**Ray-shaped ROV for pipeline inspection and repair**

**Who needs it and why**
- Offshore pipeline operators find small coating damage that doesn't justify a large work vehicle and its ship.
- They want a tethered underwater vehicle that two people can launch from a small boat, and that inspects and repairs in one dive.

**What it does**
- Shows the pipe live to the operator.
- At a damaged spot: cleans to steel, measures the wall, and lays a stripe of underwater epoxy at least 20 mm wide and 0.5 to 1.5 mm thick.
- Looks like a ray: broad wings, smooth back, hollow underside over the pipe.

**Targets**
- Depth 300 m in sea water; IP68.
- 2 h of work on one charge; 14.8 V battery.
- Carries 0.2 litres of resin.
- Holds station in 0.5 m/s from ahead. The last 20 m of the 5 mm tether trail free behind a clump weight.
- Survives an upward bump of 100 N on a lowered tool.
- Comes up by itself if the link is lost.
- Hoisted at one point with water still in the hull: 600 N.
- Fits a case of 1000 × 850 × 400 mm inside; at most 30 kg in air.

**Must fit**
- Pipes of 300 mm outside diameter and larger; the crown only.
- Our 100 ml epoxy cartridges, used in pairs at 1:1: barrel 39 mm outside, 36 mm bore, 115 mm long, flange 40 × 46 mm, G1/8 outlet. They are changed on deck without tools.

**Business**
- 30 vehicles a year.
- Works cost at most €15,000 each; at most €20,000 for all tooling.
- Built by a small workshop for plastic and light-metal apparatus. It has no composite lay-up room, and two people do the assembly.

# The design

## What the sea and the pipe ask for

At 300 m the pressure is 30 bar. Only electronics and battery need dry space, so the hull is flooded and its skin carries no pressure.

Taking the full 742 × 319 mm front as a blunt body, drag at 0.5 m/s is ½ × 1025 × 0.237 × 0.5² = 30 N. The free tether adds ½ × 1025 × 1.2 × 0.1 × 0.5² = 15 N. The vehicle must push about 46 N ahead. It must also press its tools on the pipe; I allow 30 N.

Axes: x to port, y aft, z up from the skids.

## A stiff ray with seven propellers

| Choice | Alternative | Why it loses |
|---|---|---|
| Rigid wings, ducted propellers | Flapping wings | Their force pulses, and the tools need a steady push |
| Two counter-turning stages in one tunnel per wing | One stage per wing | Half the power gives 0.63 of the thrust: 60 N in all at rest, but 52 N in the current for 46 N, with little left for steering |
| Vertical thrusters at both shoulders and the tail | Shoulders only | Pressing 30 N at the brush, 340 mm behind them, gives 10 N·m; the hull rights itself with under 3 N·m |
| Round pressure tube | Flat-sided box | A 110 mm wide wall sees 0.75 × 3 × (110/12)² = 189 MPa even at 12 mm; the tube sees 40 MPa at 4.5 mm |
| Two tool slides | One slide | The brush follows the nozzle and would drag through the fresh stripe |

The shoulder units lean 34° outward. They so give sway without an eighth thruster, but sway brings roll with it.

## Force on each axis

| Axis | Needs | Has |
|---|---|---|
| Ahead | 46 N | 2 × 1025 × 0.00254 × 4.3 × (4.3 − 0.5) = 85 N in the current, estimated |
| Tail, pressing the brush | 30 × 340/536 = 19 N | about 33 N, estimated |
| Tool slides | 30 N, doubled by guide friction | 2π × 0.35/0.002 × 0.36 = 396 N |
| Brush | about 0.3 N·m | 0.36 N·m |
| Resin plunger | 2 × 1018 mm² × 0.15 MPa = 305 N | 660 N at its current limit |

All seven thrusters use one motor: a flooded outrunner on wet plain bushes, without gear or shaft seal. That serves the €15,000 limit. The small propellers are 58.5 mm across in a 60 mm throat, the large ones 112 mm in 116 mm.

## Keeping 30 bar out

The tube is 6061-T6, 120 mm outside. At the seal bore its wall is 4.5 mm: 3 × 60/4.5 = 40 MPa. Even as an endless tube it buckles only at 2E/(1 − ν²) × (5/115)³ = 12.7 MPa, four times the load.

The 12 mm end wall sees 1.24 × 3 × (49/12)² = 62 MPa, or about 99 MPa nominal where four ports interrupt the inner ring. Yield is about 240 MPa. The camera window is 6 mm glass over a 20 mm bore, pressed on its shoulder by the sea: 1.24 × 3 × (10/6)² = 10 MPa, where toughened glass bears about 120.

Everything wired rides on the rear cap and comes out with it. Two aluminium posts lead heat from the tray into that cap.

## A frame that weighs almost nothing under water

A kilogram of aluminium weighs 0.62 kg in sea water and needs 0.8 litres of foam. ABS is almost neutral, so two 12 mm ABS spines carry the vehicle, tied by saddles and a tail brace. Ten foam blocks, about 8 litres in all at 250 kg/m³, sit high in the hull and hatch.

The lifting eye stands at the tail, because the hatch takes the middle of the back and the tether must trail behind the propellers. The acetal brace sees 600 × 146/4 = 21.9 N·m on a net 17 × 24 mm section: 13 MPa, a fifth of acetal's yield.

## Tools that take turns

Each slide travels 60 mm on two 9.9 mm rods. One rod guides; the other, in a looser bore, only stops rotation. The Tr8 × 2 screws lock themselves, so no brake is needed. Lowered, the tools still end 6 mm or more above the skid plane.

The vehicle cleans and measures going ahead, backs up, then coats going ahead with the brush raised.

Cartridges slide in through side windows and snap behind ball plungers. The same move plugs each outlet stem into a dock, where the hoses stay. Resin and hardener first meet in a throw-away mixer below the valve head. One thumb screw frees mixer and nozzle.

## Thirty a year without hard tooling

With €20,000 for all tools, injection moulds are out: one for the 840 mm long back would take more than the whole sum. Lay-up isn't available. Vacuum forming needs only simple moulds.

| Pieces | Material | Process, and what it asks |
|---|---|---|
| Body panels, hatch lid | ASA, 3 mm | Thermoformed, trimmed; lips tapered for release |
| Skids | HDPE | Thermoformed, drilled |
| Spines, ribs, saddles | ABS | Milled from sheet faced to thickness; inside corners at least R3.5, or relieved |
| Tail brace, carriages, bulkhead, dock | Acetal | Milled |
| Wing tunnels, flanges | PVC | Sawn pressure pipe; turned sockets |
| Corner ducts, propellers, tool head, nozzle | Resin | Resin printed |
| Vertical tunnels and rims | ASA | Filament printed |
| Pressure tube, caps | 6061-T6 | Turned, black anodised |
| Module chassis | 6061-T6 | Laser cut, drilled |
| Module cover, tray | 5052-H32 | Laser cut, bent |
| Guide rods | 316 | Turned, ground |
| Clamps, keel blocks, hatch frame | ABS | Milled |
| Light housings, yoke | 6061-T6 | Milled |
| Wear rings, spinners, plunger rods, mixer jacket | 6061-T6 | Turned |
| Floats | Foam | Sawn |

Bought: motors, gearmotors, battery, electronics other than the control and LED boards, cameras, sonar, probe, brush, plugs, valve head, mixer.

## Leads and hoses

Fifteen ports in the rear cap take the depth sensor and keyed sockets. Leads run through the flooded hull; the holes in the ribs, 22 and 17 mm, pass a 15 mm plug. The tool module has its own junction box. Two 8 mm hoses run from dock to valve head.

## Building and opening it

Thrusters, housing and tool module are built and tried separately. The two frame sides are joined over saddles and brace; then come floats, panels, corner ducts, leads, belly and skids. The module bolts on from below with four M5. The housing goes in, and comes out for service, through the hatch with the module in place.

## Check against the brief

| Target | Verdict |
|---|---|
| Case 1000 × 850 × 400 mm | Met with the present battery: 898 × 742 × 319 mm with the eye |
| 30 kg | To be weighed: specified at 20 kg, summed with leads at about 24 kg, before the battery grows |
| 300 m, IP68 | To be tested; tube, caps and window hold by calculation |
| 14.8 V | Met |
| 2 h | Missed in full current. 266 Wh allows 133 W on average; 46 N takes a jet of 3.23 m/s and 565 × (3.23/4.3)³ = 240 W at the shafts, so about 1.1 h. To be tested in slack water. Before release the battery must grow to 2 × 240 = 480 Wh plus what motor losses, vertical thrusters, tools and electronics draw. The tool slides stand close behind the housing and its plugs, so hull, hatch and floats must grow with it, and case, mass, trim and drag must be checked again |
| 0.2 litres | Met: 204 ml swept; the mixer keeps up to 11 ml |
| Stripe | To be tested; the 22 mm slot and the blade set 0.8 to 1.2 mm on a 300 mm pipe |
| Live picture; cleaning, wall measurement | To be tested |
| 0.5 m/s | To be tested; 85 N against the 46 N needed |
| 100 N bump | To be tested; 136 MPa in a guide rod's tapped spigot for a bump on the nozzle's axis, but 100 × 77/42 = 183 MPa at its far corner, and 316 yields at about 205. Notch and screw preload must be added first; if they pass yield, the 8 mm spigot must grow |
| Comes up alone | To be tested. A lost link opens the motor relay, and the hull is about 2% light. Those 5 N won't lift the clump weight, so on a whole tether it may stop short of the surface; the buyer must say whether it needs a tether release |
| 600 N hoist | To be tested; the eye is rated for 140 kg |
| Pipes from 300 mm | Met: with the brush on it, the crown stands 10 mm above the skid plane, and even a 1.5 m pipe has fallen by 52 mm at the skids |
| Cartridges without tools | Met, if their elbows are screwed in beforehand |
| Cost, tooling | Not costed; formed panels and one unsealed motor type for all thrusters serve them. Both must be summed from quotes before release |
| Ray shape | Met: wings 742 mm across, smooth back, belly hollow over the pipe |
| Two people for launch and assembly | Not shown; a launch must be tried, and hours counted for 30 a year |

Weak spots that stay open:
- The buoyancy margin holds in sea water only; in fresh water the vehicle sinks, and needs more foam first.
- The centre of buoyancy is only about 12 mm above the centre of mass, so the tail thruster must hold pitch; the larger battery must sit low enough to widen this.
- The two stages of a wing share one jet, so their thrusts don't add up; they must be measured running together.
- The vehicle hangs nose down when hoisted; how it is guided onto its skids is still to be worked out. It must be raised to draw the mixer out from below.

The vehicle comes with a deck stand, so that nobody reaches under a hanging load. The thumb screw comes below the cover only when the nozzle is lowered. From there mixer and nozzle must drop 128 mm to leave the jacket, and then reach 122 mm below the skids. The stand carries the skids 300 mm above the deck, which leaves about 180 mm for the hands. It is bolted up from aluminium square tube, with a padded rail under each skid and two straps over the vehicle's back, and is lashed to the deck. The hoist sets the vehicle down on the deck. Once the water has run out, the operator lowers the nozzle with all hands off the vehicle; its lead screw holds it there when the main switch is turned to OFF. Then two people lift the vehicle onto the stand and strap it down, and only then is the mixer drawn. The stand counts neither in the vehicle's mass nor in its case, and is one more thing to stow in the boat.

The model doesn't show the deck stand, nor the larger battery yet: it still has the one of 266 Wh, with hull, hatch and floats sized for it.

design.py (build123d, millimetres) builds the pieces and their assembly, and ends with product, the parts list, where each made piece names the folder of its shop programs. Its other words: bodies: what moves as one, the first standing still; joins: how the copies of a body hold; joints: a tree, each at 0 in the pose drawn; stops: copies that meet at the end of a range; couples: gears, screws, belts and cables; followers: pushed along until they touch; springs: their two ends; cables: drawn only; order: each copy with the way it comes from, and how far; show: about six seconds of the product at work; pushed: stays until it is moved on; yearly: how many are made in a year; spec: the ratings, loads, sizes and flows of such a product; drives: what moves each axis; tools: tool points with their payload; balances: it walks, flies, swims or balances. Part 1 of 5:

FILE: design.py
"""MANTACORE pipeline inspection and repair ROV. x runs to port, y aft from the mouths of the bow ducts, z up from the skids."""
import math
from bisect import bisect
from collections import namedtuple
from functools import cache

from build123d import *


DEPTH = 300  # metres of sea water that housing, floats, plugs and all wet units are rated for

# ---- Hull
SKIN = 3
BOND = 0.1  # adhesive line
FIT = 0.6  # room round what passes through a panel
# Control polygon of half the section, from the crown round the wing tip to the belly: x, z, share of the camber, rise at the tail
SECTION = [(0, 291, 1, 0), (62, 287, 1, 0), (123, 274, 0.9, 0), (182, 250, 0.6, 0), (237, 218, 0.3, 0), (287, 179, 0.2, 0), (328, 135, 0.1, 0),
           (356, 96, 0, 0), (370, 66, 0, 0), (372, 42, 0, 0), (361, 20, 0, 0), (341, 7, 0, 0), (315, 4, 0, 0), (289, 8, 0, 0), (265, 23, 0, 8),
           (239, 47, 0, 38), (205, 80, 0, 72), (164, 108, 0, 90), (115, 131, 0, 76), (60, 146, 0, 60), (0, 152, 0, 54)]
CAMBER, CAMBER_Y, CAMBER_R = 9, 170, 3750  # the back is an arc along the hull
RISE_FROM, RISE_TO = 370, 620  # the belly sweeps up into the tail
STATIONS = range(-130, 821, 50)
# Plan of the face and of the stern from the centre line out: y there, the way into the hull, then (radius, turn) or (0, length)
BOW = (-103, 1, ((260, 41), (0, 52), (210, -41), (0, 70)))
STERN = (758, -1, ((0, 12), (105, 65), (0, 305), (110, -65), (0, 80)))
BEVEL_WIDE, BEVEL_DEEP = 8, 7
LIP, LIP_DRAFT = {BOW: 40, STERN: 26}, 1  # the lips of face and stern lie under the panels
PANEL_BACK, FLANK_BACK = 9, 26  # how far the panels' edges lie behind the face
SEAM = [(176, -22), (122, 40), (122, 268), (213, 358), (213, 500)]  # between upper shell and flank
SEAM_GAP = 2.8
FLANK_FOOT, FOOT_CUT, BELLY_FOOT, BELLY_HALF = (334, 0, 7), 30, 8.5, 299  # where flanks and belly end over the skid
SKID_FROM, SKID_TO, SKID_THICK, SKID_X, SKID_SCREW_Z = 68, 340, 5, (276, 353), 10
DRAIN_D, DRAIN_Y, AIR_VENT = 10, (-75, -25, 25, 75), 3  # the hull floods and drains through the skids, and its air leaves by the crown of the lid

# ---- Hatch, camera and lights
HATCH_Y, HATCH_W, HATCH_L, HATCH_R, HATCH_WALL, LID_INSET = 230, 186, 430, 42, 19.5, 9
HATCH_FOOT, HATCH_KNEE, HATCH_TOP, HATCH_SLOPE, HATCH_CROSS_R, HATCH_LONG_R = 276, 291, 319, 22, 700, 2900
HATCH_SCREW_Z, HATCH_SEAT_X, HATCH_NOTCH = 293, 89, (60, 7)  # side screws, and the relief over the pressure tube
TONGUE_Y, TONGUE_L, TONGUE_TOP, POCKET_L, POCKET_R, POCKET_PLAY = (80, 380), 20, 300, 42, 8, (0.3, 0.5)  # the spines reach up into the hatch frame
AXIS_Z = 221  # camera and pressure housing
RECESS, RECESS_MOUTH, RECESS_FLOOR = (134, 84, 38), (150, 79, 37), (108, 66, 31)  # wide, high, corner radius
RECESS_Y, BEZEL_BACK, BEZEL_FLANGE, PLATE_T, RECESS_LEDGE = -86, -81, 4, 2, 2
LIGHT_X, LIGHT_Z, LIGHT_W, LIGHT_H, LIGHT_Y, LIGHT_DEEP = 100, 210, 26, 100, -98, 38
LIGHT_COLLAR, LIGHT_STEP, LIGHT_SCREW = 2, 8, (31, 25)  # screws: behind the front, above and below the middle
LENS, LED_ROOM, LED_BOARD = (90, 18, 3.8), (86, 14, 8), (85, 13, 1.6)  # long, wide, deep: the seat of the lens, the room behind it, the board
LED_PITCH, LED_COUNT, LED_ROW, RESISTOR_X, LED_BODY, RESISTOR_BODY = 7, 4, 2.4, 7.5, (4.1, 2.9, 1.3), (7.3, 3.5, 1.3)  # four strings, each of a resistor and its LEDs
LENS_T, LENS_GAP, LIGHT_ANODE_AT = 3, 0.8, 36  # soft potting fills the light and this gap round and under its lens, which so bears no pressure and is free to swell

# ---- Thrusters
WING_X, WING_Z, WING_LENGTH = 300, 70, 410
DUCT_D, DUCT_MOUTH, DUCT_MOUTH_DEEP, DUCT_LENGTH, DUCT_BORE, DUCT_SEAT, DUCT_SEAM = 96, 82, 5, 64, 66, 58, (4.5, 1)  # seam: behind the mouth, and wide
COLLAR_D, COLLAR_AT, COLLAR_SLANT, DUCT_SCREW_R, DUCT_SCREW_SEAT = 104, 22, 13, 37.2, 10
DUCT_FLAT, DUCT_FLAT_DEEP, DUCT_LAND = (44, 21, 6), 3, 1.5  # flat: wide, long, corner; land: the wall between it and the seam
THROAT_D, THROAT_FROM, THROAT_TO = 60, 4, 28
PIPE_D, PIPE_WALL, PIPE_SEAT, WING_FLANGE = 75, 3.6, 75.3, (86, 12, 12)  # PVC pressure pipe and its cement socket to EN ISO 1452; flange across, thick, socket deep
SHOULDER, SHOULDER_TILT, SHOULDER_RIM = (227, 128, 232), 34, (166, 138)  # rim: across, and its bell mouth
TAIL, TAIL_TILT, TAIL_RIM = (0, 664, 272), 7, (144, 124)
TUNNEL_BORE, TUNNEL_D, TUNNEL_TOP, TUNNEL_SEAT, TUNNEL_END, RIM_SPIGOT, RIM_HIGH, RIM_ROUND = 116, 122, 18, 64, 70, 128, 25, 5
EXIT_D, EXIT_SHIFT, EXIT_AT, EXIT_SLANT, EXIT_ROUND, EXIT_BELL = 164, 9, 156, 8.5, 10, 4
LUG_W, LUG_H, LUG_AT, LUG_SCREWS = 30, 18, 39, (-8, 8)
MOTOR_D, MOTOR_BASE, CORE_D, CORE_TOP, BELL_TOP, SHAFT_D, SHAFT_TOP, SHAFT_FLAT, MOTOR_PCD = 32, 7, 24, 26, 31, 6, 50, 2.25, 21
BUSH, BUSH_FIT, THRUST_WASHER = (6, 8, 6, 12), (0.05, 0.04), 0.5  # bore, across, long, flange; bore and outside over size as pressed in
CLIP_Z, SHAFT_FOOT = -2.3, -4  # bush flange, shim and clip stand clear under the stator, so that the clip goes on from the side
SEAT_T, SPOKE_T, HUB_HIGH, SPINNER_HIGH, SPINNER_BORE = 6, 4, 16, 16, 3.4
# The two propellers of a wing turn against each other as two stages of one jet; their coarse pitch loads both motors, for 4.3 m/s and about 48 N a side
SMALL_PROP = dict(hub=19, tip=58.5, blades=6, pitch=75, rows=((7, 7, 2.4), (16, 10, 2), (24, 13, 1.6), (30, 13, 1.4)))  # rows: radius, chord, thickness
LARGE_PROP = dict(hub=34, tip=112, blades=4, pitch=70, rows=((13, 17, 3.4), (28, 26, 2.8), (44, 30, 2.2), (57, 22, 1.8)))
THRUSTER_LEAD, LIGHT_LEAD, TOOL_LEAD, HOSE_D, HOSE_BORE = 6.5, 4.5, 3.5, 8, 6

# ---- Frame
SPINE_X, PLATE, RIB_T, CORNER_R = 73, 12, 10, 3.5  # inner face of the spines
SPINE_OUT = SPINE_X + PLATE
SPINE_FROM, SPINE_TO = -74, 712
FRONT_RIB_Y, MAIN_RIB_Y = (SHOULDER[1] + way * (SPINE_X + RIB_T / 2) for way in (-1, 1))
RIB_SCREW_Z, FRONT_RIB_END, FRONT_RIB_STEP = (170, 262), 224, 202
SADDLE_Y, SADDLE_FOOT, SADDLE_SCREW_Z = (90, 170), 154, (162, 196)
RIB_TENON, SADDLE_TENON, TENON_L, MORTISE_PLAY, DOG_BONE = (216, 24), (179, 16), 10, 0.3, 2.3  # ribs and saddles stand in mortises of the spines: height of the middle, and tall
PLATE_SHEET, RIB_SHEET = 12.7, 12  # raw sheet strays by 0.45, so spines, saddles and ribs are faced down from these to within 0.1
INSERT_HOLE, FOOT_INSERT = 5.6, (5, 6.4, 10)  # for M4 heat-set inserts; those in the feet of the spines: thread, hole, long
CLAMP_EAR, CLAMP_RING, CLAMP_BOLT_X, CLAMP_GAP = 262, 69, 67, 1
LINER_T, LINER_SQUEEZE = 2, 0.4  # rubber between clamp and tube
KEEL_Y = (98, 310)
# The tether is shackled to an eye at the tip of the tail, behind all propellers and tools, and the vehicle is hoisted on it nose down, in line with its bolt
BRACE_Z, BRACE_T, BRACE_FRONT, BRACE_BACK, BRACE_ARM, BRACE_SCREW_Y = 229.5, 25, 727, 751, (13, 679), (688, 703)  # arm: wide, and where it ends
BRACE_KNEE, BRACE_THROAT = (58, 739), (34, 717)  # its outer and inner corners, between the stern and the tail tunnel
EYE, EYE_SPACER = (8, 20, 8.5, 36, 20), 8  # DIN 582: thread, collar across and high, ring outside and inside
# Tether socket and main switch go in from outside, plug first: the bore of their M20 x 1.5 nuts, 18.4, passes the plug of 15. With the belly off, a spanner reaches both nuts
PANEL_THREAD, PANEL_HOLE, PANEL_NUT, PANEL_FLANGE = (20, 1.5, 16), 20.5, (27, 6), 28  # thread: across, pitch, long; nut: flats, high
SOCKET_SPOT = (-178, 205)  # x and z on the flat side of the stern, clear of propellers and tools
SWITCH_SPOT, SWITCH_BACK, SWITCH_SAG = (-160, 380), 28, 0.3  # on the back, in reach and clear of the propellers; sag: of the skin under the nut
# The leads of brush and tail thruster are pressed into open clips on the spines, by a finger through the hatch; the clips' screws are never undone
CLIP_Y, AISLE_Z, CLIP, CLIP_MOUTH = (420, 475), 262, (7, 1.2, 10, 11.5), 5.4  # clip: bore, thick, wide, to the screw
SPINE_WINDOWS = [(-46, 34, 178, 254), (104, 156, 170, 256), (226, 352, 170, 264), (392, 478, 192, 240), (508, 556, 214, 246)]  # y from, to, z from, to
WEIGHT_AT, WEIGHT, WEIGHT_PITCH = (372, 215), (70, 30, 6), 46  # under the hatch
GALLERY = [(102, 236, 11), (240, 100, 8.5)]  # holes in the ribs, which pass a lead with its plug
BELLY_SCREWS = [(100, FRONT_RIB_Y), (190, FRONT_RIB_Y), (100, MAIN_RIB_Y), (235, MAIN_RIB_Y), (SPINE_X + PLATE / 2, 622)]
# Floats, set high, which leave the vehicle level and about 2 % light in sea water: outline across the hull, y from, y to
WING_FLOAT = ([(88, 200), (128, 268), (225, 217), (322, 130), (190, 104), (88, 150)], MAIN_RIB_Y + RIB_T / 2 + BOND, 321)
BOW_FLOAT = ([(110, 270), (186, 236), (186, 110), (110, 146)], -15, FRONT_RIB_Y - RIB_T / 2 - BOND)
TAIL_FLOAT = ([(SPINE_OUT + BOND, 270), (175, 238), (175, 168), (SPINE_OUT + BOND, 188)], 405, 505)
HATCH_FLOAT, HATCH_FLOAT_Y = (282, 308, 62), (130, 209, 272, 335)  # underside, top, length
FLOAT_WAY = 10  # holes through the wing floats, for the heads of the tunnel screws and their driver

# ---- Pressure housing
TUBE_D, TUBE_WALL, TUBE_FROM, TUBE_LENGTH, SEAL_BORE, SEAL_LENGTH = 120, 5, -64, 320, 111, 28
CAP_FLANGE, CAP_WALL, CAP_SPIGOT, CAP_BORE, CAP_PLAY, CAP_SCREW_AT = 3, 12, 26, 98, 0.1, 5  # seal bores H8/f7
GROOVES, GROOVE_W, GROOVE_D = (12, 19), 4, 106.2  # for O-rings 106 x 3, squeezed 20 %
RELIEF_D, RELIEF_L, LEAD_IN = 112.6, 8, 2.2  # the O-rings pass the screw holes untouched, then meet a cone of 20 degrees
SNOUT_D, SNOUT, SNOUT_BORE, WINDOW_D, WINDOW_T, RING_D, RING_BORE, RING_T, RING_SEAT = 40, 18, 20, 30, 6, 35, 26, 6, 3
WINDOW_PLAY, WINDOW_GROOVE = 0.2, (33.2, 2.65)  # across and wide, for an O-ring 30 x 2, squeezed 20 %
PORT_D, PORT_OUT, PORT_RINGS = 10, 22, ((41, 11, 90), (17, 4, 45))  # M10 x 1.5 bulkhead fittings; radius, count, first angle
PLUG_D, PLUG_THREAD, PLUG_FROM, PLUG_SEAT, PLUG_TO = 15, 12, 8, 18, 42  # M12 x 1 locking sleeve; heights above the cap
PLUG_FLATS = 13  # a slotted tube key goes over the lead onto this hexagon, between the neighbouring plugs
FRONT_PORT_R, CAP_ANODE_R = 36, 40  # relief valve and vacuum port; anodes
KEY_R, KEY_POST, KEY_PIN, KEY_HOLE = 38, 12, (6, 5), (6.5, 6)  # a post on the bezel stops the housing, and its pin sets the camera level
POST_X, POST_D, POST_LENGTH = 26, 16, 26  # the posts lead the heat of the tray into the rear cap
TRAY_W, TRAY_T, TRAY_UP, TRAY_FROM, TRAY_DROP, TRAY_BEND = 98, 3, 12, -34, 22, 3  # the deck stands TRAY_UP above the axis
TRAY_FOOT_Y, TRAY_FOOT_T, TRAY_FOOT_X = -16, 8, 44
# Everything that is wired rides on the rear cap and its tray, and comes out with them as one; no lead goes to the tube or the front cap
CAMERA_Y, CAMERA_TAB, CAMERA, CAMERA_PITCH, CAMERA_LENS = -45, 42, (38, 32, 6), 32, (18, 23)  # front and width of the tray's bent tab; the lens, across and long, stands free in the snout
GROMMET, LEAD_GROMMET = (5, 8, 11, 1.5), (12, 16, 20, 1.5)  # bore, groove, flange across and thick; the second passes the plug of the probe
BATTERY, BATTERY_Y, BATTERY_BOSS, BATTERY_SCREW_Y = (76, 205, 39), 105, 3, (15, 160)
STACK_Y, STACK_HOLES, STACK, TIERS = -1, (49, 57), (56, 65), (7.3, 10, 10)  # computer, modem and ultrasonic board, and the height of each on its spacers
TIER_Z = [sum(TIERS[:k]) for k in range(len(TIERS) + 1)]
BOARD_Y, BOARD, BOARD_HOLES, BOARD_UP = 79, (84, 86, 1.6), (74, 76), 5
SOCKETS = {"battery": (-16, 37), "module": (1, 36), "coil": (18.5, 37), "port light": (28, 37), "stop": (37, 27), "encoders": (37.5, 11),
           "starboard light": (-37, 27), "thrusters": (-37, 8), "depth": (-37, -12), "computer": (-8, -37), "five volts": (10, -37), "leak": (21, -37)}  # from the middle of the control board
LEAK_PROBE, LEAK_DOWN = (16, 3, 8), 49
CONTACTOR_Y, CONTACTOR = 141, (70, 28, 22)
ESC_X, ESC_Y, ESC, ESC_HOLES = 24, 188, (46, 46, 7.3), (30.5, 30.5)
HEAT_PAD = (42, 22, 2)  # a cross under the transistors of each speed controller and under the computer's processor, squeezed 15 %; by pad, tray and posts the processor runs about 45 K over the sea

# ---- Tool module
DECK_Z, CHASSIS_T, KEEL_Z, COVER_T, COVER_W, COVER_TOP, COVER_BEND = 138, 5, 66, 1.5, 120, 142, 1.5
UNDER_DECK = DECK_Z - CHASSIS_T
EDGE_BREAK = 0.3
CHASSIS_FROM, MODULE_END = 12, 544
FOOT_X, FOOT_Y, FOOT_L = SPINE_X + PLATE / 2, (26, 440), 24  # tool face: four M5
WELL = (122, 268, MODULE_END + 4)  # opening in the belly: wide, from, to
HEAD_W, HEAD_FROM, HEAD_TO, HEAD_SLANT, HEAD_WALL, HEAD_FRONT = 124, 5, 90, 20, 3, 6
HEAD_SCREWS = [(x, y) for x in (-52, 52) for y in (48, 81)]
JET_DOWN, LAMP_X, LAMP_D, SONAR_Y, SONAR_D = 28, 42, 18, 62, 40  # the jet's place down the slanted front
STRAINER_SLOT = 1.5  # finer than the orifice of the jet, which flushes silt off the pipe ahead of brush and camera
LEAD_NOTCH, LEAD_NOTCH_X = TOOL_LEAD + 0.1, (12, 32)  # the deck shuts the head, and its four leads fill these notches: no gap into it is wider than the slots
COVER_SCREW_Y, ANODE_AT = (105, 280, 520), (32, 190)
# Each unit of the module comes with a plug on its lead, which goes on a socket in a side of the junction: side, and place along it
JUNCTION_Y, JUNCTION, JUNCTION_EAR, TOOL_PITCH = 307, (16, 70, 16), (10, 4), 14  # ear: long and thick
TOOL_PORT_OF = {"sonar": (1, -2), "port lamp": (1, -1), "plunger": (1, 0), "camera": (1, 1), "slide": (1, 2), "pump": (-1, -2), "starboard lamp": (-1, -1), "nozzle slide": (-1, 1), "probe": (-1, 2)}
TOOL_PLUG, TOOL_PLUG_FROM, TOOL_PLUG_SEAT, TOOL_PLUG_TO = (8, 10), 2, 8, 24  # M8 x 1 locking sleeve: thread and across; distances from the junction
DECK_NOTCH = (41, 299, 350)  # leads are laid into it from the side, and the cover shuts it: inner edge, from, to
# With the plunger right back, each cartridge slides in from the side through a window of the cover; a ball plunger holds it until the rod enters its piston
RESIN_X, RESIN_Z, BARREL_D, BARREL_BORE, BARREL_L, BARREL_FLANGE, STROKE = 36, 101, 39, 36, 115, (40, 46, 2.8), 100
# A bead of 22 x 1 laid at 20 mm/s asks 0.22 mm/s of the plunger and about 1.5 bar (310 N) for a resin of 20 Pa s; its full speed is for the way back.
# Its bridge gives it 0.43 A at most, that is 0.58 N m and 660 N: 3.3 bar against a set mixer, 6.5 with one side blocked. The encoder shows the stall
OUTLET_L, OUTLET_THREAD, ELBOW = 9, (9.73, 0.907, 6), (15, 15, 23.5, 18.5)  # G1/8: across, pitch, long; elbow: across, axis over its seat, reach, depth of the hose
# The hoses stay on a dock under the deck, and the valve head's check valves keep them full. As a cartridge slides in, the stem of its elbow enters the dock
STEM_D, STEM_PLAY, STEM_BORE, STEM_FROM, STEM_TO, STEM_GROOVE = 10, 0.2, 5.4, 11, 21.5, (7.6, 2, 18.5)  # distances from the cartridge's axis; groove for an O-ring 7.5 x 1.5, squeezed 20 %: across, wide, place
DOCK_T, DOCK_FOOT, DOCK_BAR, DOCK_BOSS, DOCK_PORT_X, DOCK_SCREW_X, DOCK_FLOAT = 20, (48, 12), (78, 14), 40, 11, 32, 1  # foot: wide, and down from the stems; bar: wide, high; it finds its place on two cartridges before it is screwed tight
COVER_WINDOW, FLANGE_SLOT, RETAINER_T, FREE_RUN = (220, 384, 50, 4), 3, 5, 4  # window: from, to, high, corner; the rods run free before they meet the pistons
DETENT, DETENT_OUT = (5, 12, 3, 0.9), 5.8  # ball plunger: thread, length, ball, stroke; it stands past the middle of the barrel
BULKHEAD_Y, BULKHEAD_T, YOKE_Y, YOKE_T, PLUNGER_D, PISTON_L = 228, 12, 100, 12, 10, 11
LEAD_D, LEAD, NUT_FLANGE, NUT_BARREL, NUT_PCD, GEARMOTOR_D, GEARMOTOR_PCD = 8, 2, (22, 3.5), (10.2, 15), 16, 32, 24  # Tr8 x 2
# The plunger's nut finds its zero on a washer that is clamped to the end of its own screw, so that head and deck take none of that force
STOP_THREAD, STOP_WASHER, STOP_NUT, JOURNAL = (5, 5), (5.3, 10, 1), (8, 2.5), (4, 6)  # thread and its length; nut: flats, high; the end of the screw, and the outside of its bush
# Two like slides: one lowers brush and probe, the other the nozzle, so that neither tool touches the work of the other
MIXER_Y, NOZZLE_ROD_Y, BRUSH_Y, PROBE_Y, ROD_X, TOOL_CAMERA_AT = 400, 414, 468, 518, 45, (36, 438)
SCREWS_AT, PROBE_LEAD_AT = [(40, 498), (-40, 441)], (-32, 500)
ROD_D, ROD_PLAY, CARRIAGE_T, CARRIAGE_RIM, TRAVEL = 10, 0.1, 36, 12, 60
ROD_BORES = (ROD_D, ROD_D + 0.3)  # the rod beside the screw guides; the other only keeps the carriage from turning
DIMPLE = (4.2, 1.3, 1.6)  # for the set screws in the carriages: across, deep, and how far the screw enters
ROD_SPIGOT, SPIGOT_PLAY, ROD_WASHER, NUT_BORE = (8, 4.5), 0.03, (5.3, 15, 1), 11  # the rods stand in reamed holes; the nuts find their own place before they are tightened
CARRIAGE_Z = DECK_Z + TRAVEL
CARRIAGE_TOP = CARRIAGE_Z + CARRIAGE_T
SPINDLE_D, SPINDLE_FLANGE, SPINDLE_PCD, SPINDLE_END, BRUSH_D, BRUSH_Z = 36, (50, 4), 43, 106, 50, 70
# At 6000 rpm the wires run at 15.7 m/s; rubbing at 25 N asks 0.2 N m, and the water about 0.1
PROBE_D, PROBE_STOP, PROBE_STEM, PROBE_PLAY, PROBE_SHOULDER, PROBE_TRAVEL = 20, 13, 10, 0.1, 159, 8  # it is half way in when the brush touches
SLEEVE_D, SLEEVE_SPIGOT, SLEEVE_FOOT, SLEEVE_FLOOR = 26, 22, 90, 192  # guides the probe over 144 with 24 of overhang
SHOE_D, SHOE_SOLE, SHOE_EYE, SHOE_HIGH, SHOE_LIP, SHOE_RAMP = 40, 24, 16, 14, 1.5, 30  # lifts the probe over welds and scale, and keeps its face off the steel
# The thrusters press the tools on with about 30 N. The probe takes 4.4 N of it and leaves the rest to the brush; the nozzle's spring gives 14 N at rest, 29 half way and 43 at its stop
PROBE_SPRING, NOZZLE_SPRING = dict(wire=1, outer=16, coils=10, free=46), dict(wire=2.2, outer=25, coils=6, free=58)
# Mixer and nozzle are thrown away after each job: one thumb screw frees both, and they come out from below
MIXER_D, MIXER_BORE, MIXER_L, JACKET_D, JACKET_BORE = 12, 10, 144, 20, 12.2  # the jacket carries the drag of the nozzle, so that the plastic mixer need not
VALVE_HEAD, VALVE_PORT, VALVE_SCREW = (32, 28, 22), (14, 22, 12), (11, 13)  # port: across, reach, height
SPIGOT_L, VALVE_BORE, VALVE_BORE_X, VALVE_FIN = 10, 3.5, 2.4, (1, 3)  # resin and hardener have a bore each, and first meet in the mixer, beyond a fin: thick, long
NOZZLE, NOZZLE_Z, NOZZLE_COLLAR, NOZZLE_FLOAT, NOZZLE_PLAY, SLOT = (28, 28, 26), 69, (26, 76), 10, 0.3, (22, 3)  # it rides up the jacket against its spring
NOZZLE_THROAT, NOZZLE_SEAL_Z, NOZZLE_SEAT, THUMB_Z, NOZZLE_GROOVE = 10, 23.5, 27, 46, (15.1, 2.7)  # heights in the nozzle; groove for an O-ring 12 x 2, squeezed 22 %
RUNNER_X, RUNNER_W, RUNNER_DROP, NOZZLE_RAMP = 8, 1.5, 2, (10, 30)  # two ramped runners ride on the pipe within the stripe, and the resin closes behind them; ramp: long, degrees
BLADE_T, WIPER_T, BLADE_SCREW, COAT, WIPER_DROP = 2, 2, (10.5, 12), 1, 3  # the blade levels a coat of 1 and passes over the stripe beside it; the wiper is pressed 1


# ---------------------------------------------------------------- tools of the trade
UP, DOWN = (Align.CENTER, Align.CENTER, Align.MIN), (Align.CENTER, Align.CENTER, Align.MAX)
FLIP = Rot(180, 0, 0)
PITCH = {2.5: 0.45, 3: 0.5, 4: 0.7, 5: 0.8, 6: 1, 8: 1.25, OUTLET_THREAD[0]: OUTLET_THREAD[1], 10: 1.5, 12: 1.75}
Drill = namedtuple("Drill", "place d depth tap sink flat", defaults=(0, 0, False))  # into -z of place; tap: length of thread; sink: countersink


def facing(point, way):
    return Location(Plane(origin=point, z_dir=way))


def ring_of(radius, count, first=0):
    return [Rot(0, 0, first + 360 * k / count) * Pos(radius, 0, 0) for k in range(count)]


def corners(wide, long):
    return [Pos(x * wide / 2, y * long / 2, 0) for x in (-1, 1) for y in (-1, 1)]


def half_section(points):
    """The sketch of a turned piece from (radius, z); a third number is the radius of the arc that leads there."""
    with BuildSketch(Plane.XZ) as sketch:
        with BuildLine():
            for a, b in zip(points, points[1:] + points[:1]):
                if len(b) > 2:
                    RadiusArc(a[:2], b[:2], b[2])
                else:
                    Line(a[:2], b)
        make_face()
    return sketch.sketch


def turned(points):
    with BuildPart() as piece:
        revolve(half_section(points), Axis.Z)
    return piece.part


def drilled(holes):
    """What the drills, taps and countersinks of a list of holes take away."""
    out = []
    for place, d, depth, tap, sink, flat in holes:
        r = (d - PITCH[d]) / 2 if tap else d / 2
        mouth = [(sink / 2, 0.01), (sink / 2, 0), (d / 2, (d - sink) / 2)] if sink else [(d / 2, 3)]
        thread = [(d / 2, -tap), (r, -tap)] if 0 < tap < depth else []
        r = d / 2 if tap >= depth else r
        out.append(place * turned([(0, mouth[0][1]), *mouth, *thread, (r, -depth), (0, -depth - (0 if flat else 0.6 * r))]))
    return out


def threads_of(holes):
    return [{"male": False, "d": h.d, "pitch": PITCH[h.d], "from": list(h.place.position), "to": list((h.place * Pos(0, 0, -min(h.tap, h.depth))).position)} for h in holes if h.tap]


def male(d, start, end, pitch=None):
    return [{"male": True, "d": d, "pitch": pitch or PITCH[d], "from": [0, 0, start], "to": [0, 0, end]}]


def inside_corners(outline):
    """The corners of a sketch's outline where a cutter leaves a radius."""
    face, found = outline.face(), []
    for corner in face.outer_wire().vertices():
        at = Vector(corner)
        a, b = (edge % end * (1 - 2 * end) for edge in face.outer_wire().edges() for end in (0, 1) if (edge @ end - at).length < 1e-4)
        if a.dot(b) > -0.95 and not face.is_inside(at + (a + b).normalized() * 0.2):
            found.append(corner)
    return found


def dog_bones(spots):
    """Circles that let the cutter into square corners; each corner is given with the way out of it."""
    return [(x + u * DOG_BONE, y + v * DOG_BONE) for x, y, u, v in spots]


def tenon(x, way, z, tall):
    """The sketch of a tenon that stands out from a shoulder at x, with a lead-in."""
    with BuildSketch() as sketch:
        with Locations((x + way * TENON_L / 2, z)):
            Rectangle(TENON_L, tall)
        chamfer(sketch.vertices().group_by(Axis.X)[-(way > 0)], 1)
    return sketch.sketch


def tenon_reliefs(x, way, z, tall):
    return dog_bones([(x, z + up * tall / 2, way, up) for up in (1, -1)])


def across(y):
    """A sketch plane across the hull: x to port, y up; it extrudes forward."""
    return Plane.XZ.offset(-y)


# ---------------------------------------------------------------- hull lines
def smooth(ring, times):
    """A closed control polygon refined toward its cubic B-spline."""
    for _ in range(times):
        trios = zip(ring[-1:] + ring[:-1], ring, ring[1:] + ring[:1])
        ring = [p for a, b, c in trios for p in (tuple((u + 6 * v + w) / 8 for u, v, w in zip(a, b, c)), tuple((v + w) / 2 for v, w in zip(b, c)))]
    return ring


RING = smooth(SECTION + [(-x, *rest) for x, *rest in SECTION[-2:0:-1]], 2)
HALF = len(RING) // 2
TIP = max(range(HALF), key=lambda k: RING[k][0])
SOLE = min(range(HALF), key=lambda k: RING[k][1])


def hull_at(k, y, inset=0.0):
    """Point k of the section at y, inset from the outer skin, and the way out of the hull there."""
    t = min(max((y - RISE_FROM) / (RISE_TO - RISE_FROM), 0), 1)
    camber, rise = CAMBER - (y - CAMBER_Y) ** 2 / (2 * CAMBER_R), t * t * (3 - 2 * t)
    a, b, c = (Vector(x, y, z + up * camber + lift * rise) for x, z, up, lift in (RING[(k + i) % len(RING)] for i in (-1, 0, 1)))
    way = ((c - b).normalized() + (b - a).normalized()).normalized()
    out, (*_, up, lift) = Vector(-way.Z, 0, way.X), RING[k % len(RING)]
    slope = out.Z * (lift * 6 * t * (1 - t) / (RISE_TO - RISE_FROM) - up * (y - CAMBER_Y) / CAMBER_R)
    return b - out * inset * math.hypot(1, slope), out


def skin_at(x, y, inset=0.0, belly=False):
    """The point of the back, or of the belly, at x and y, and the way out of the hull there."""
    run = [hull_at(k, y, inset) for k in (range(HALF, TIP, -1) if belly else range(TIP))]
    i = min(max(bisect([p.X for p, _ in run], abs(x)), 1), len(run) - 1)
    (p, m), (q, n) = run[i - 1], run[i]
    t = (abs(x) - p.X) / (q.X - p.X)
    point, out, side = p + (q - p) * t, (m + (n - m) * t).normalized(), math.copysign(1, x)
    return Vector(x, y, point.Z), Vector(out.X * side, 0, out.Z)


def curve(points):
    return Edge.make_spline(points, parameters=list(range(len(points))))


def arcs(ring, span=16):
    """A closed line through points, as a chain of tangent splines."""
    at = lambda k: ring[k % len(ring)]
    way = lambda k: (at(k + 1) - at(k - 1)) * (2 / 3) - (at(k + 2) - at(k - 2)) / 12
    return [Edge.make_spline([at(k + i) for i in range(0, span + 1, 2)], [way(k), way(k + span)], parameters=list(range(0, span + 1, 2)), scale=False)
            for k in range(span // 2, len(ring), span)]


def band(first, last, outer=0.0, inner=SKIN, stations=STATIONS):
    """A strip of the skin along the hull, between two points of the section."""
    wires = []
    for y in stations:
        a, b = ([hull_at(k, y, inset)[0] for k in range(first, last + 1, 2)] for inset in (outer, inner))
        wires.append(Wire([curve(a), Edge.make_line(a[-1], b[-1]), curve(b[::-1]), Edge.make_line(b[0], a[0])]))
    return Solid.make_loft(wires)


@cache
def plan(lines, depth, steps=40):
    """Each arc or line of half a plan, at a depth inside it, as points (x, y, heading)."""
    start, inward, legs = lines
    x, y, heading, out = 0, 0, 0, []
    for radius, amount in legs:
        turn, leg = math.radians(amount) if radius else 0, []
        for i in range(steps + 1):
            h = heading + turn * i / steps
            r = math.copysign(radius, turn)
            u, v = (x + r * (math.sin(h) - math.sin(heading)), y - r * (math.cos(h) - math.cos(heading))) if radius else (x + amount * i / steps * math.cos(h), y + amount * i / steps * math.sin(h))
            leg.append((u - depth * math.sin(h), start + inward * (v + depth * math.cos(h)), h))
        x, y, heading = u, v, h
        out.append(leg)
    return out


def plan_at(lines, depth, x):
    """y and heading of a plan at x."""
    run = [p for leg in plan(lines, round(depth, 1)) for p in leg[:-1]]
    i = min(bisect([p[0] for p in run], abs(x)), len(run) - 1)
    t = (abs(x) - run[i - 1][0]) / (run[i][0] - run[i - 1][0])
    return tuple(u + (v - u) * t for u, v in zip(run[i - 1][1:], run[i][1:]))


def behind(lines, depth):
    """The upright prism of all that lies deeper in the hull than a plan."""
    legs = [[(x, y) for x, y, _ in leg] for leg in plan(lines, depth, 2)]
    left = [[(-x, y) for x, y in leg[::-1]] for leg in legs[:0:-1]]
    legs = left + [[left[-1][-1], legs[0][0], legs[0][-1]]] + legs[1:]
    far = lines[0] + lines[1] * 1000
    with BuildSketch(Plane.XY.offset(-50)) as outline:
        with BuildLine():
            for a, b, c in legs:
                if (Vector(a) + Vector(c) - Vector(b) * 2).length < 1e-6:
                    Line(a, c)
                else:
                    ThreePointArc(a, b, c)
            Polyline(legs[-1][-1], (legs[-1][-1][0], far), (legs[0][0][0], far), legs[0][0])
        make_face()
    return Solid.extrude(outline.sketch.face(), (0, 0, 450))


def rim(lines, place):
    """A closed line round the face or stern; place gives each point's inset and depth from how sharply skin and face meet there."""
    points = []
    for k in range(len(RING)):
        y, heading = plan_at(lines, 0, RING[k][0])
        under = min(k, len(RING) - k) - SOLE
        point, out = hull_at(k, y)
        square = (out - Vector(0, (hull_at(k, y + 1)[0] - point).dot(out), 0)).normalized()
        inset, depth = place(square.dot(Vector(math.copysign(math.sin(heading), point.X), -lines[1] * math.cos(heading), 0)))
        inset += FIT * min(max(under / 4, 0), 1)  # the belly comes off, so it has play on the lip
        for _ in range(3):
            point = hull_at(k, y, inset)[0]
            y = plan_at(lines, depth, point.X)[0]
        points.append(Vector(point.X, y, point.Z))
    return points


def cap_body(lines, wall=0.0):
    """Face or stern as a solid with its bevelled border and lip; with wall, the room inside it."""
    root, lip, steps = SKIN + BOND + LIP_DRAFT, LIP[lines], 4 if lines is STERN else 1

    def bevel(meet):
        twist = 1 - 0.25 * min(meet, 0) * (lines is STERN)  # the bevel twists where the belly sweeps up
        return 1 + twist * wall * math.sqrt(BEVEL_WIDE ** -2 + BEVEL_DEEP ** -2 + 2 * meet / BEVEL_WIDE / BEVEL_DEEP)

    def along_lip(meet, share):
        start = BEVEL_DEEP * (bevel(meet) - wall / BEVEL_WIDE)
        depth = start + share * (lip + 4 + wall - start)
        return root + wall - (LIP_DRAFT + wall / 10) * (depth - start) / (lip - start), depth  # the lip thins in the draw

    def along_bevel(meet, share):
        depth = (wall - 1.5) * (1 - share) + along_lip(meet, 0)[1] * share
        return root + BEVEL_WIDE * (bevel(meet) - depth / BEVEL_DEEP), depth

    rings = [*(rim(lines, lambda meet: along_bevel(meet, k / steps)) for k in range(0, steps, 2)), *(rim(lines, lambda meet: along_lip(meet, k / steps)) for k in range(steps + 1))]
    ends = [[Vector(p.X, lines[0] + lines[1] * reach, p.Z) for p in ring] for ring, reach in ((rings[0], -20), (rings[-1], 520))]
    loops = [arcs(ring) for ring in (ends[0], *rings, ends[1])]
    sides = [Face.make_surface_from_curves(a, b) for near, far in zip(loops, loops[1:]) for a, b in zip(near, far)]
    return Solid(Shell([Face(Wire(loops[0])), *sides, Face(Wire(loops[-1]))])).fix() & behind(lines, wall)


def piercing(place, radius, belly=False):
    """The plan of the hole that a slanted tube needs in the back or the belly."""
    axis, points = Plane(place).z_dir, []
    for spot in ring_of(radius, 24):
        start, hits = (place * spot).position, []
        for inset in (0, SKIN):
            p = start - axis * (110 if belly else 0)
            for _ in range(8):
                skin, out = skin_at(p.X, p.Y, inset, belly)
                p += axis * ((skin - p).dot(out) / axis.dot(out))
            hits.append(p)
        outward = start - place.position
        far = max(hits, key=lambda p: p.X * outward.X + p.Y * outward.Y)
        points.append(Vector(far.X, far.Y, 0))
    return Face(Wire([Edge.make_spline(points, periodic=True)]))


def inside(y, inset):
    """The port half of the room inside the skin at y, as a face in the sketch plane."""
    edge = curve([Vector(p.X, p.Z, 0) for p, _ in (hull_at(k, y, inset) for k in range(0, HALF + 1, 2))])
    return Face(Wire([edge, Edge.make_line(edge @ 1, edge @ 0)]))


def level_of(z, outboard):
    """The point of the section at height z on the outer or the inner side of the skid."""
    return min(range(TIP, SOLE) if outboard else range(SOLE, HALF), key=lambda k: abs(RING[k][1] - z))


SIDES = (1, -1)


def both(y):
    """Port and starboard place of a plate that stands across the hull at y."""
    return [Pos(0, y, 0), Pos(0, y, 0) * Rot(0, 0, 180)]


SHOULDERS = [place * Pos(SHOULDER[0], 0, SHOULDER[2]) * Rot(0, SHOULDER_TILT, 0) for place in both(SHOULDER[1])]
TAIL_AT = Pos(TAIL) * Rot(-TAIL_TILT, 0, 0) * Rot(0, 0, 90)
DUCTS = [Location(Plane((side * WING_X, y, WING_Z), x_dir=(side, 0, 0), z_dir=(0, way, 0))) for y, way in ((0, -1), (WING_LENGTH, 1)) for side in SIDES]
SKID_SPOTS = [facing(*hull_at(level_of(SKID_SCREW_Z, outboard), 0)) for outboard in (True, False)]
SKID_Y = (SKID_FROM + SKID_TO) / 2
KEEL_PLACES = [place for y in KEEL_Y for place in both(y)]


def skin_spot(x, y, inset=0.0, belly=True):
    point, out = skin_at(x, y, 0, belly)
    slope = (skin_at(x, y + 1, 0, belly)[0].Z - point.Z) * -out.Z
    return facing(point, out + Vector(0, slope, 0)) * Pos(0, 0, -inset)


SWITCH_AT = skin_spot(*SWITCH_SPOT, belly=False)
SOCKET_Y, SOCKET_HEADING = plan_at(STERN, 0, SOCKET_SPOT[0])
SOCKET_AT = Location(Plane((SOCKET_SPOT[0], SOCKET_Y, SOCKET_SPOT[1]), x_dir=(0, 0, 1), z_dir=(-math.sin(SOCKET_HEADING), math.cos(SOCKET_HEADING), 0)))
BELLY_SPOTS = [skin_spot(side * x, y) for x, y in BELLY_SCREWS for side in SIDES]
BELLY_HOLES = [Drill(place, 4, SKIN + 3) for place in BELLY_SPOTS + [keel * SKID_SPOTS[1] for keel in KEEL_PLACES]]


def flank_holes(side):
    return [Drill(keel * SKID_SPOTS[0], 4, SKIN + 3) for keel in KEEL_PLACES[side < 0::2]]


def hatch_plan(inset=0.0, z=0.0):
    with BuildSketch(Plane.XY.offset(z)) as outline:
        with Locations((0, HATCH_Y)):
            RectangleRounded(HATCH_W - 2 * inset, HATCH_L - 2 * inset, HATCH_R - inset)
    return outline.sketch


def hatch_dome(drop=0.0):
    """All that lies under the hatch's crowned top."""
    wires, wide, foot = [], HATCH_W, HATCH_FOOT - 10
    for y in range(HATCH_Y - 270, HATCH_Y + 271, 90):
        top = HATCH_TOP - drop - (y - HATCH_Y) ** 2 / (2 * HATCH_LONG_R)
        edge = top - HATCH_CROSS_R + math.sqrt(HATCH_CROSS_R ** 2 - wide ** 2)
        box = [(wide, y, edge), (wide, y, foot), (-wide, y, foot), (-wide, y, edge)]
        wires.append(Wire([Edge.make_three_point_arc(box[3], (0, y, top), box[0]), *(Edge.make_line(a, b) for a, b in zip(box, box[1:]))]))
    return Solid.make_loft(wires)


# ---------------------------------------------------------------- panels
def make_upper_shell():
    with BuildPart() as shell:
        add(band(-20, 20))
        add(behind(BOW, PANEL_BACK), mode=Mode.INTERSECT)
        add(behind(STERN, PANEL_BACK), mode=Mode.INTERSECT)
        with BuildSketch() as outline:
            side = [(SEAM[0][0], -150), *SEAM, (SEAM[-1][0], 800)]
            Polygon(*side, *((-x, y) for x, y in side[::-1]), align=None)
            fillet([v for v in outline.vertices() if abs(abs(v.X) - SEAM[1][0]) < 0.01], 6)
            add(hatch_plan(-FIT), mode=Mode.SUBTRACT)
            add(piercing(TAIL_AT, RIM_SPIGOT / 2 + FIT), mode=Mode.SUBTRACT)
            add(piercing(SWITCH_AT, PANEL_HOLE / 2), mode=Mode.SUBTRACT)
        extrude(amount=350, mode=Mode.INTERSECT)
    return shell.part


def flank_outline():
    """The flank's edge as seen along the shoulder thruster."""
    view = Plane(SHOULDERS[0])

    def seen(x, y):
        p = view.to_local_coords(skin_at(x, y)[0])
        return p.X, p.Y

    def edge(lines, start, depth):
        xs = [start + (352 - start) * i / 14 for i in range(15)]
        return [seen(x, plan_at(lines, depth(i / 14), x)[0]) for i, x in enumerate(xs)]

    front = edge(BOW, SEAM[0][0] + SEAM_GAP, lambda t: PANEL_BACK + 1 + (FLANK_BACK - PANEL_BACK) * t * t * (3 - 2 * t))
    rear = edge(STERN, SEAM[-1][0] + SEAM_GAP, lambda t: PANEL_BACK + 1)
    bends = [seen(x + SEAM_GAP, y + shift) for (x, y), shift in zip(SEAM[1:4], (1, -1, -1))]
    middle = seen((SEAM[2][0] + SEAM[3][0]) / 2 + SEAM_GAP, (SEAM[2][1] + SEAM[3][1]) / 2 - 1)
    with BuildSketch(view.offset(60)) as outline:
        with BuildLine():
            Spline(front)
            Polyline(front[-1], (300, front[-1][1]), (300, rear[-1][1]), rear[-1])
            Spline(rear)
            Line(rear[0], bends[2])
            ThreePointArc(bends[2], middle, bends[1])
            Polyline(bends[1], bends[0], front[0])
        make_face()
        fillet(outline.vertices().sort_by_distance((*bends[2], 0))[0], 12)
        Circle(RIM_SPIGOT / 2 + FIT, mode=Mode.SUBTRACT)
    return outline.sketch


@cache
def make_port_flank():
    with BuildPart() as flank:
        add(band(6, SOLE, stations=STATIONS[1:14]))
        extrude(flank_outline(), amount=-400, mode=Mode.INTERSECT)
        split(bisect_by=Plane(Pos(FLANK_FOOT) * Rot(0, FOOT_CUT, 0)))
        add(drilled(flank_holes(1)), mode=Mode.SUBTRACT)
    return flank.part


def make_starboard_flank():
    with BuildPart() as flank:
        add(make_port_flank())
        mirror(about=Plane.YZ, mode=Mode.REPLACE)
    return flank.part


def make_belly():
    with BuildPart() as belly:
        add(band(SOLE, len(RING) - SOLE))
        add(behind(BOW, FLANK_BACK), mode=Mode.INTERSECT)
        add(behind(STERN, PANEL_BACK), mode=Mode.INTERSECT)
        with Locations((0, 0, BELLY_FOOT)):
            Box(2 * BELLY_HALF, 2000, 300, align=UP, mode=Mode.INTERSECT)
        with BuildSketch():
            add([piercing(place, TUNNEL_D / 2 + FIT, True) for place in SHOULDERS])
            add(piercing(TAIL_AT, TUNNEL_D / 2 + 4 * FIT, True))
            with Locations((0, (WELL[1] + WELL[2]) / 2)):  # for the tool slides
                RectangleRounded(WELL[0], WELL[2] - WELL[1], 8)
            with Locations([(side * FOOT_X, y) for side in SIDES for y in FOOT_Y]):
                RectangleRounded(PLATE + 4, FOOT_L + 8, 6)
        extrude(amount=300, mode=Mode.SUBTRACT)
        add(drilled(BELLY_HOLES), mode=Mode.SUBTRACT)
    return belly.part


def make_face_panel():
    with BuildPart() as face:
        add(cap_body(BOW))
        add(cap_body(BOW, SKIN), mode=Mode.SUBTRACT)
        add(behind(BOW, LIP[BOW]), mode=Mode.SUBTRACT)
        with BuildSketch(across(-120)):
            with Locations((0, AXIS_Z)):
                RectangleRounded(RECESS[0] + FIT, RECESS[1] + FIT, RECESS[2] + FIT / 2)
            with Locations([(side * LIGHT_X, LIGHT_Z) for side in SIDES]):
                SlotOverall(LIGHT_H + 2 * (LIGHT_COLLAR + FIT), LIGHT_W + 2 * (LIGHT_COLLAR + FIT), rotation=90)
            with Locations([(side * WING_X, WING_Z) for side in SIDES]):
                Circle(COLLAR_D / 2 + FIT)
        extrude(amount=-220, mode=Mode.SUBTRACT)
    return face.part


STERN_HOLES = [Drill(facing((0, STERN[0], BRACE_Z), (0, 1, 0)), EYE[1] + 1.5, 16), Drill(SOCKET_AT, PANEL_HOLE, SKIN + 2)]  # for the eye and the tether socket


def make_stern_panel():
    with BuildPart() as stern:
        add(cap_body(STERN))
        add(cap_body(STERN, SKIN), mode=Mode.SUBTRACT)
        add(behind(STERN, LIP[STERN]), mode=Mode.SUBTRACT)
        with BuildSketch(across(300)):
            with Locations([(side * WING_X, WING_Z) for side in SIDES]):
                Circle(COLLAR_D / 2 + FIT)
        extrude(amount=-200, mode=Mode.SUBTRACT)
        add(drilled(STERN_HOLES), mode=Mode.SUBTRACT)
    return stern.part


HATCH_SPOTS = [facing((side * HATCH_SEAT_X, y, HATCH_SCREW_Z), (side, 0, 0)) for y in TONGUE_Y for side in SIDES]
HATCH_HOLES = [hole for place in HATCH_SPOTS for hole in (Drill(place * Pos(0, 0, 10), 6, 9.85), Drill(place, 3.4, 6))]
POCKET_X, POCKET_W, POCKET_DEEP = SPINE_OUT + POCKET_PLAY[0], PLATE + POCKET_R + 2, TONGUE_TOP + POCKET_PLAY[1] - HATCH_FOOT
LID_HOLES = [Drill(Pos(0, HATCH_Y, HATCH_TOP), AIR_VENT, SKIN + 2)]


def make_hatch_frame():
    lean = (HATCH_TOP - HATCH_KNEE) * math.tan(math.radians(HATCH_SLOPE))
    with BuildPart() as frame:
        extrude(hatch_plan(z=HATCH_FOOT), amount=HATCH_KNEE - HATCH_FOOT)
        loft([hatch_plan(z=HATCH_KNEE), hatch_plan(lean, HATCH_TOP)])
        add(hatch_dome(SKIN + BOND), mode=Mode.INTERSECT)
        extrude(hatch_plan(HATCH_WALL, HATCH_FOOT), amount=60, mode=Mode.SUBTRACT)
        with Locations((0, HATCH_Y - HATCH_L / 2, HATCH_FOOT)):
            Box(HATCH_NOTCH[0], 4 * HATCH_WALL, HATCH_NOTCH[1], align=UP, mode=Mode.SUBTRACT)
        with BuildSketch(Plane.XY.offset(HATCH_FOOT)):
            with Locations([(side * (POCKET_X - POCKET_W / 2), y) for side in SIDES for y in TONGUE_Y]):
                RectangleRounded(POCKET_W, POCKET_L, POCKET_R)
        extrude(amount=POCKET_DEEP, mode=Mode.SUBTRACT)
        add(drilled(HATCH_HOLES), mode=Mode.SUBTRACT)
    return frame.part


def make_hatch_lid():
    with BuildPart() as lid:
        extrude(hatch_plan(LID_INSET, HATCH_FOOT), amount=60)
        add(hatch_dome(), mode=Mode.INTERSECT)
        add(hatch_dome(SKIN), mode=Mode.SUBTRACT)
        add(drilled(LID_HOLES), mode=Mode.SUBTRACT)
    return lid.part


SKID_HOLES = [Drill(Pos(0, y - SKID_Y, 0) * spot * Pos(0, 0, SKID_THICK), 4, SKID_THICK + 1) for y in KEEL_Y for spot in SKID_SPOTS]
SKID_HOLES += [Drill(Pos(0, y, 0) * facing(*hull_at(SOLE, 0, -SKID_THICK)), DRAIN_D, SKID_THICK + 2) for y in DRAIN_Y]


def make_skid():
    with BuildPart() as skid:
        with BuildSketch(across((SKID_TO - SKID_FROM) / 2)):
            with BuildLine():
                span = range(SOLE - 10, SOLE + 11)
                seat, sole = ([(p.X, p.Z) for p, _ in (hull_at(k, 0, inset) for k in span)] for inset in (-BOND, -SKID_THICK))
                Spline(seat)
                Spline(sole)
                Line(seat[0], sole[0])
                Line(seat[-1], sole[-1])
            make_face()
            with Locations((SKID_X[0], -10)):
                Rectangle(SKID_X[1] - SKID_X[0], 40, align=Align.MIN, mode=Mode.INTERSECT)
        extrude(amount=SKID_TO - SKID_FROM)
        add(drilled(SKID_HOLES), mode=Mode.SUBTRACT)
    return skid.part


# ---------------------------------------------------------------- frame
PILOT, PASS = 2.8, 4  # holes for the 3.5 tapping screws
TUNNEL_SCREW_SPOTS = [facing((x, way * SPINE_X, -LUG_AT), (0, way, 0)) for way in SIDES for x in LUG_SCREWS]
LIGHT_SPOTS = [(LIGHT_Y + LIGHT_SCREW[0], LIGHT_Z + up * LIGHT_SCREW[1]) for up in SIDES]
BRACE_SCREWS = [(y, BRACE_Z) for y in BRACE_SCREW_Y]
CLIP_SCREWS = [(y, AISLE_Z - CLIP[3]) for y in CLIP_Y]
WEIGHT_SCREWS = [(WEIGHT_AT[0], WEIGHT_AT[1] + way * WEIGHT_PITCH / 2) for way in SIDES]
TONGUE_SCREWS = [(y, HATCH_SCREW_Z) for y in TONGUE_Y]
TAIL_SCREWS = [((TAIL_AT * spot).position.Y, (TAIL_AT * spot).position.Z) for spot in TUNNEL_SCREW_SPOTS[:2]]
RIB_SCREWS = [(y, z) for y in (FRONT_RIB_Y, MAIN_RIB_Y) for z in RIB_SCREW_Z]
SADDLE_SCREWS = [(y, z) for y in SADDLE_Y for z in SADDLE_SCREW_Z]
SPINE_BORES = [(PASS, RIB_SCREWS + SADDLE_SCREWS + TAIL_SCREWS), (4.5, LIGHT_SPOTS), (4, TONGUE_SCREWS), (INSERT_HOLE, WEIGHT_SCREWS), (5.2, BRACE_SCREWS), (PILOT, CLIP_SCREWS)]

MORTISES = [*((y, RIB_T, *RIB_TENON) for y in (FRONT_RIB_Y, MAIN_RIB_Y)), *((y, PLATE, *SADDLE_TENON) for y in SADDLE_Y)]
SPINE_HOLES = [*(Drill(facing((0, y, DECK_Z), (0, 0, -1)), FOOT_INSERT[1], FOOT_INSERT[2] + 3) for y in FOOT_Y), Drill(Pos(-FOOT_X, 0, 0) * BELLY_SPOTS[-2] * Pos(0, 0, -SKIN), PILOT, 16)]


def make_spine():
    def edge(x, ys, inset, belly):
        return [(y, skin_at(x, y, inset, belly)[0].Z) for y in ys]

    lip, gap = 2 * SKIN + 3, SKIN + 0.5
    hatch_from, hatch_to = HATCH_Y - HATCH_L / 2, HATCH_Y + HATCH_L / 2
    with BuildPart() as spine:
        with BuildSketch(Plane.YZ.offset(-PLATE / 2)) as outline:
            with BuildLine():
                fore, aft = edge(SPINE_OUT, (-30, hatch_from), SKIN + 1, False), edge(SPINE_OUT, (hatch_to, 550, 640), SKIN + 1, False)
                sweep_up = [max(pair) for pair in zip(*(edge(x, range(460, 593, 22), SKIN + 1, True) + edge(x, (616, 640), gap, True) for x in (SPINE_X, SPINE_OUT)))]
                floor = skin_at(SPINE_X, 0, SKIN + 1, True)[0].Z
                Polyline(*edge(SPINE_X, (-38, SPINE_FROM), lip, True), *edge(SPINE_OUT, (SPINE_FROM, -38), lip, False), *fore, (hatch_from, HATCH_FOOT), (hatch_to + 10, HATCH_FOOT), *aft[1:],
                         *edge(SPINE_OUT, (648, SPINE_TO), lip, False), *edge(SPINE_X, (SPINE_TO, 648), lip, True), sweep_up[-1])
                Spline(sweep_up)
                (a, b), half = FOOT_Y, FOOT_L / 2
                Polyline(sweep_up[0], (b + half, sweep_up[0][1]), (b + half, DECK_Z), (b - half, DECK_Z), *edge(SPINE_X, (b - half, RISE_FROM), SKIN + 1, True),
                         (a + half, floor), (a + half, DECK_Z), (a - half, DECK_Z), (a - half, floor), (-30, floor), *edge(SPINE_X, (-38,), lip, True))
            make_face()
            with Locations([(y, HATCH_FOOT) for y in TONGUE_Y]):
                RectangleRounded(TONGUE_L, 2 * (TONGUE_TOP - HATCH_FOOT), CORNER_R)
            fillet(inside_corners(outline), CORNER_R)
            for y0, y1, z0, z1 in SPINE_WINDOWS:
                with Locations(((y0 + y1) / 2, (z0 + z1) / 2)):
                    RectangleRounded(y1 - y0, z1 - z0, 12, mode=Mode.SUBTRACT)
            for y, thick, z, tall in MORTISES:
                with Locations((y, z)):
                    Rectangle(thick + MORTISE_PLAY, tall + MORTISE_PLAY, mode=Mode.SUBTRACT)
                with Locations(dog_bones([(y + u * thick / 2, z + v * tall / 2, -u, -v) for u in SIDES for v in SIDES])):
                    Circle(CORNER_R, mode=Mode.SUBTRACT)
            for d, spots in SPINE_BORES:
                with Locations(spots):
                    Circle(d / 2, mode=Mode.SUBTRACT)
        extrude(amount=PLATE)
        add(drilled(SPINE_HOLES), mode=Mode.SUBTRACT)
    return spine.part


def rib_holes(y):
    belly = [Drill(Pos(0, -y, 0) * skin_spot(x, y, SKIN), PILOT, 16) for x, at in BELLY_SCREWS if at == y]
    return belly + [Drill(facing((SPINE_OUT, 0, z), (-1, 0, 0)), PILOT, 16) for z in RIB_SCREW_Z]


RIB_LUG_SCREWS = [((SHOULDERS[0] * spot).position.X, (SHOULDERS[0] * spot).position.Z) for spot in TUNNEL_SCREW_SPOTS[:2]]
RIB_WINDOW = [(124, 250), (172, 226), (178, 172), (215, 150), (200, 116), (124, 162)]
RIB_WINDOW_OUTER = [(228, 200), (296, 143), (270, 124), (232, 124)]


def rib(y, end):
    with BuildPart() as piece:
        with BuildSketch(across(RIB_T / 2)) as outline:
            add(inside(y - RIB_T / 2 * math.copysign(1, CAMBER_Y - y), SKIN + BOND))
            if end < WING_X:  # stepped back from the lip of the face
                with Locations((FRONT_RIB_STEP, 0)):
                    Rectangle(400, 400, align=Align.MIN, mode=Mode.SUBTRACT)
                add(inside(y, 3 * SKIN))
            with Locations((SPINE_OUT, 0)):
                Rectangle(end - SPINE_OUT, 400, align=Align.MIN, mode=Mode.INTERSECT)
            if end < WING_X:
                fillet(inside_corners(outline), CORNER_R)
            add(tenon(SPINE_OUT, -1, *RIB_TENON))
            with Locations(tenon_reliefs(SPINE_OUT, -1, *RIB_TENON)):
                Circle(CORNER_R, mode=Mode.SUBTRACT)
            with Locations((HATCH_W / 2 + 5, HATCH_FOOT - 0.5)):
                RectangleRounded(40, 40, CORNER_R, align=(Align.MAX, Align.MIN), mode=Mode.SUBTRACT)
            for window in (RIB_WINDOW, RIB_WINDOW_OUTER)[:1 + (end > WING_X)]:
                with BuildSketch(mode=Mode.SUBTRACT) as hole:
                    Polygon(*((min(x, end - 22), z) for x, z in window[::-1]), align=None)
                    fillet(hole.vertices(), 8)
            with Locations((WING_X, WING_Z)):
                Circle(PIPE_SEAT / 2, mode=Mode.SUBTRACT)
            for x, z, r in GALLERY:
                with Locations((x, z)):
                    Circle(r, mode=Mode.SUBTRACT)
            with Locations(RIB_LUG_SCREWS):
                Circle(PASS / 2, mode=Mode.SUBTRACT)
        extrude(amount=RIB_T)
        add(drilled(rib_holes(y)), mode=Mode.SUBTRACT)
    return piece.part


def make_front_rib():
    return rib(FRONT_RIB_Y, FRONT_RIB_END)


def make_main_rib():
    return rib(MAIN_RIB_Y, 400)


SADDLE_HOLES = [hole for side in SIDES for hole in (*(Drill(facing((side * SPINE_X, 0, z), (side, 0, 0)), PILOT, 15) for z in SADDLE_SCREW_Z),
                                                    Drill(Pos(side * CLAMP_BOLT_X, 0, AXIS_Z), INSERT_HOLE, 12))]


def make_saddle():
    with BuildPart() as saddle:
        with BuildSketch(across(PLATE / 2)) as outline:
            with Locations((0, AXIS_Z)):
                Rectangle(2 * SPINE_X, AXIS_Z - SADDLE_FOOT, align=(Align.CENTER, Align.MAX))
                chamfer(outline.vertices().group_by(Axis.Y)[0], 1)
                Circle(TUBE_D / 2, mode=Mode.SUBTRACT)
            for side in SIDES:
                add(tenon(side * SPINE_X, side, *SADDLE_TENON))
                with Locations(tenon_reliefs(side * SPINE_X, side, *SADDLE_TENON)):
                    Circle(CORNER_R, mode=Mode.SUBTRACT)
        extrude(amount=PLATE)
        add(drilled(SADDLE_HOLES), mode=Mode.SUBTRACT)
    return saddle.part


CLAMP_BORE = TUBE_D / 2 + LINER_T - LINER_SQUEEZE
CLAMP_HOLES = [Drill(Pos(side * CLAMP_BOLT_X, 0, CLAMP_EAR), 4.5, CLAMP_EAR - AXIS_Z + 2) for side in SIDES]


def make_clamp():
    with BuildPart() as clamp:
        with BuildSketch(across(PLATE / 2)) as outline:
            with Locations((0, AXIS_Z)):
                Circle(CLAMP_RING)
            with Locations((0, CLAMP_EAR)):
                Rectangle(2 * SPINE_X - 1, CLAMP_EAR - AXIS_Z, align=(Align.CENTER, Align.MAX))
            with Locations((0, AXIS_Z + CLAMP_GAP)):
                Rectangle(2 * SPINE_X, CLAMP_RING, align=(Align.CENTER, Align.MIN), mode=Mode.INTERSECT)
            fillet([v for v in outline.vertices() if abs(v.Y - CLAMP_EAR) < 0.01 and abs(v.X) < TUBE_D / 2], CORNER_R)
            with Locations((0, AXIS_Z)):
                Circle(CLAMP_BORE, mode=Mode.SUBTRACT)
        extrude(amount=PLATE)
        add(drilled(CLAMP_HOLES), mode=Mode.SUBTRACT)
    return clamp.part


def make_clamp_liner():
    with BuildPart() as liner:
        with BuildSketch(across(PLATE / 2)):
            with Locations((0, AXIS_Z)):
                Circle(CLAMP_BORE)
                Circle(CLAMP_BORE - LINER_T, mode=Mode.SUBTRACT)
            with Locations((0, AXIS_Z + 25)):
                Rectangle(2 * TUBE_D, TUBE_D, align=(Align.CENTER, Align.MIN), mode=Mode.INTERSECT)
        extrude(amount=PLATE)
    return liner.part


KEEL_HOLES = [Drill(spot * Pos(0, 0, -SKIN), PILOT, 13) for spot in SKID_SPOTS]


def make_keel_block():
    with BuildPart() as block:
        with BuildSketch(across(PLATE / 2)):
            add(inside(0, SKIN + BOND))
            with Locations((WING_X - 28, 0)):
                Rectangle(120, WING_Z - 20, align=Align.MIN, mode=Mode.INTERSECT)
            with Locations((WING_X, WING_Z)):
                Circle(PIPE_SEAT / 2, mode=Mode.SUBTRACT)
        extrude(amount=PLATE)
        add(drilled(KEEL_HOLES), mode=Mode.SUBTRACT)
    return block.part


BRACE_HOLES = [*(Drill(facing((side * SPINE_X, y, 0), (side, 0, 0)), 5, BRACE_ARM[0], BRACE_ARM[0]) for side in SIDES for y in BRACE_SCREW_Y),
               Drill(facing((0, BRACE_BACK, 0), (0, 1, 0)), EYE[0], BRACE_BACK - BRACE_FRONT, BRACE_BACK - BRACE_FRONT)]
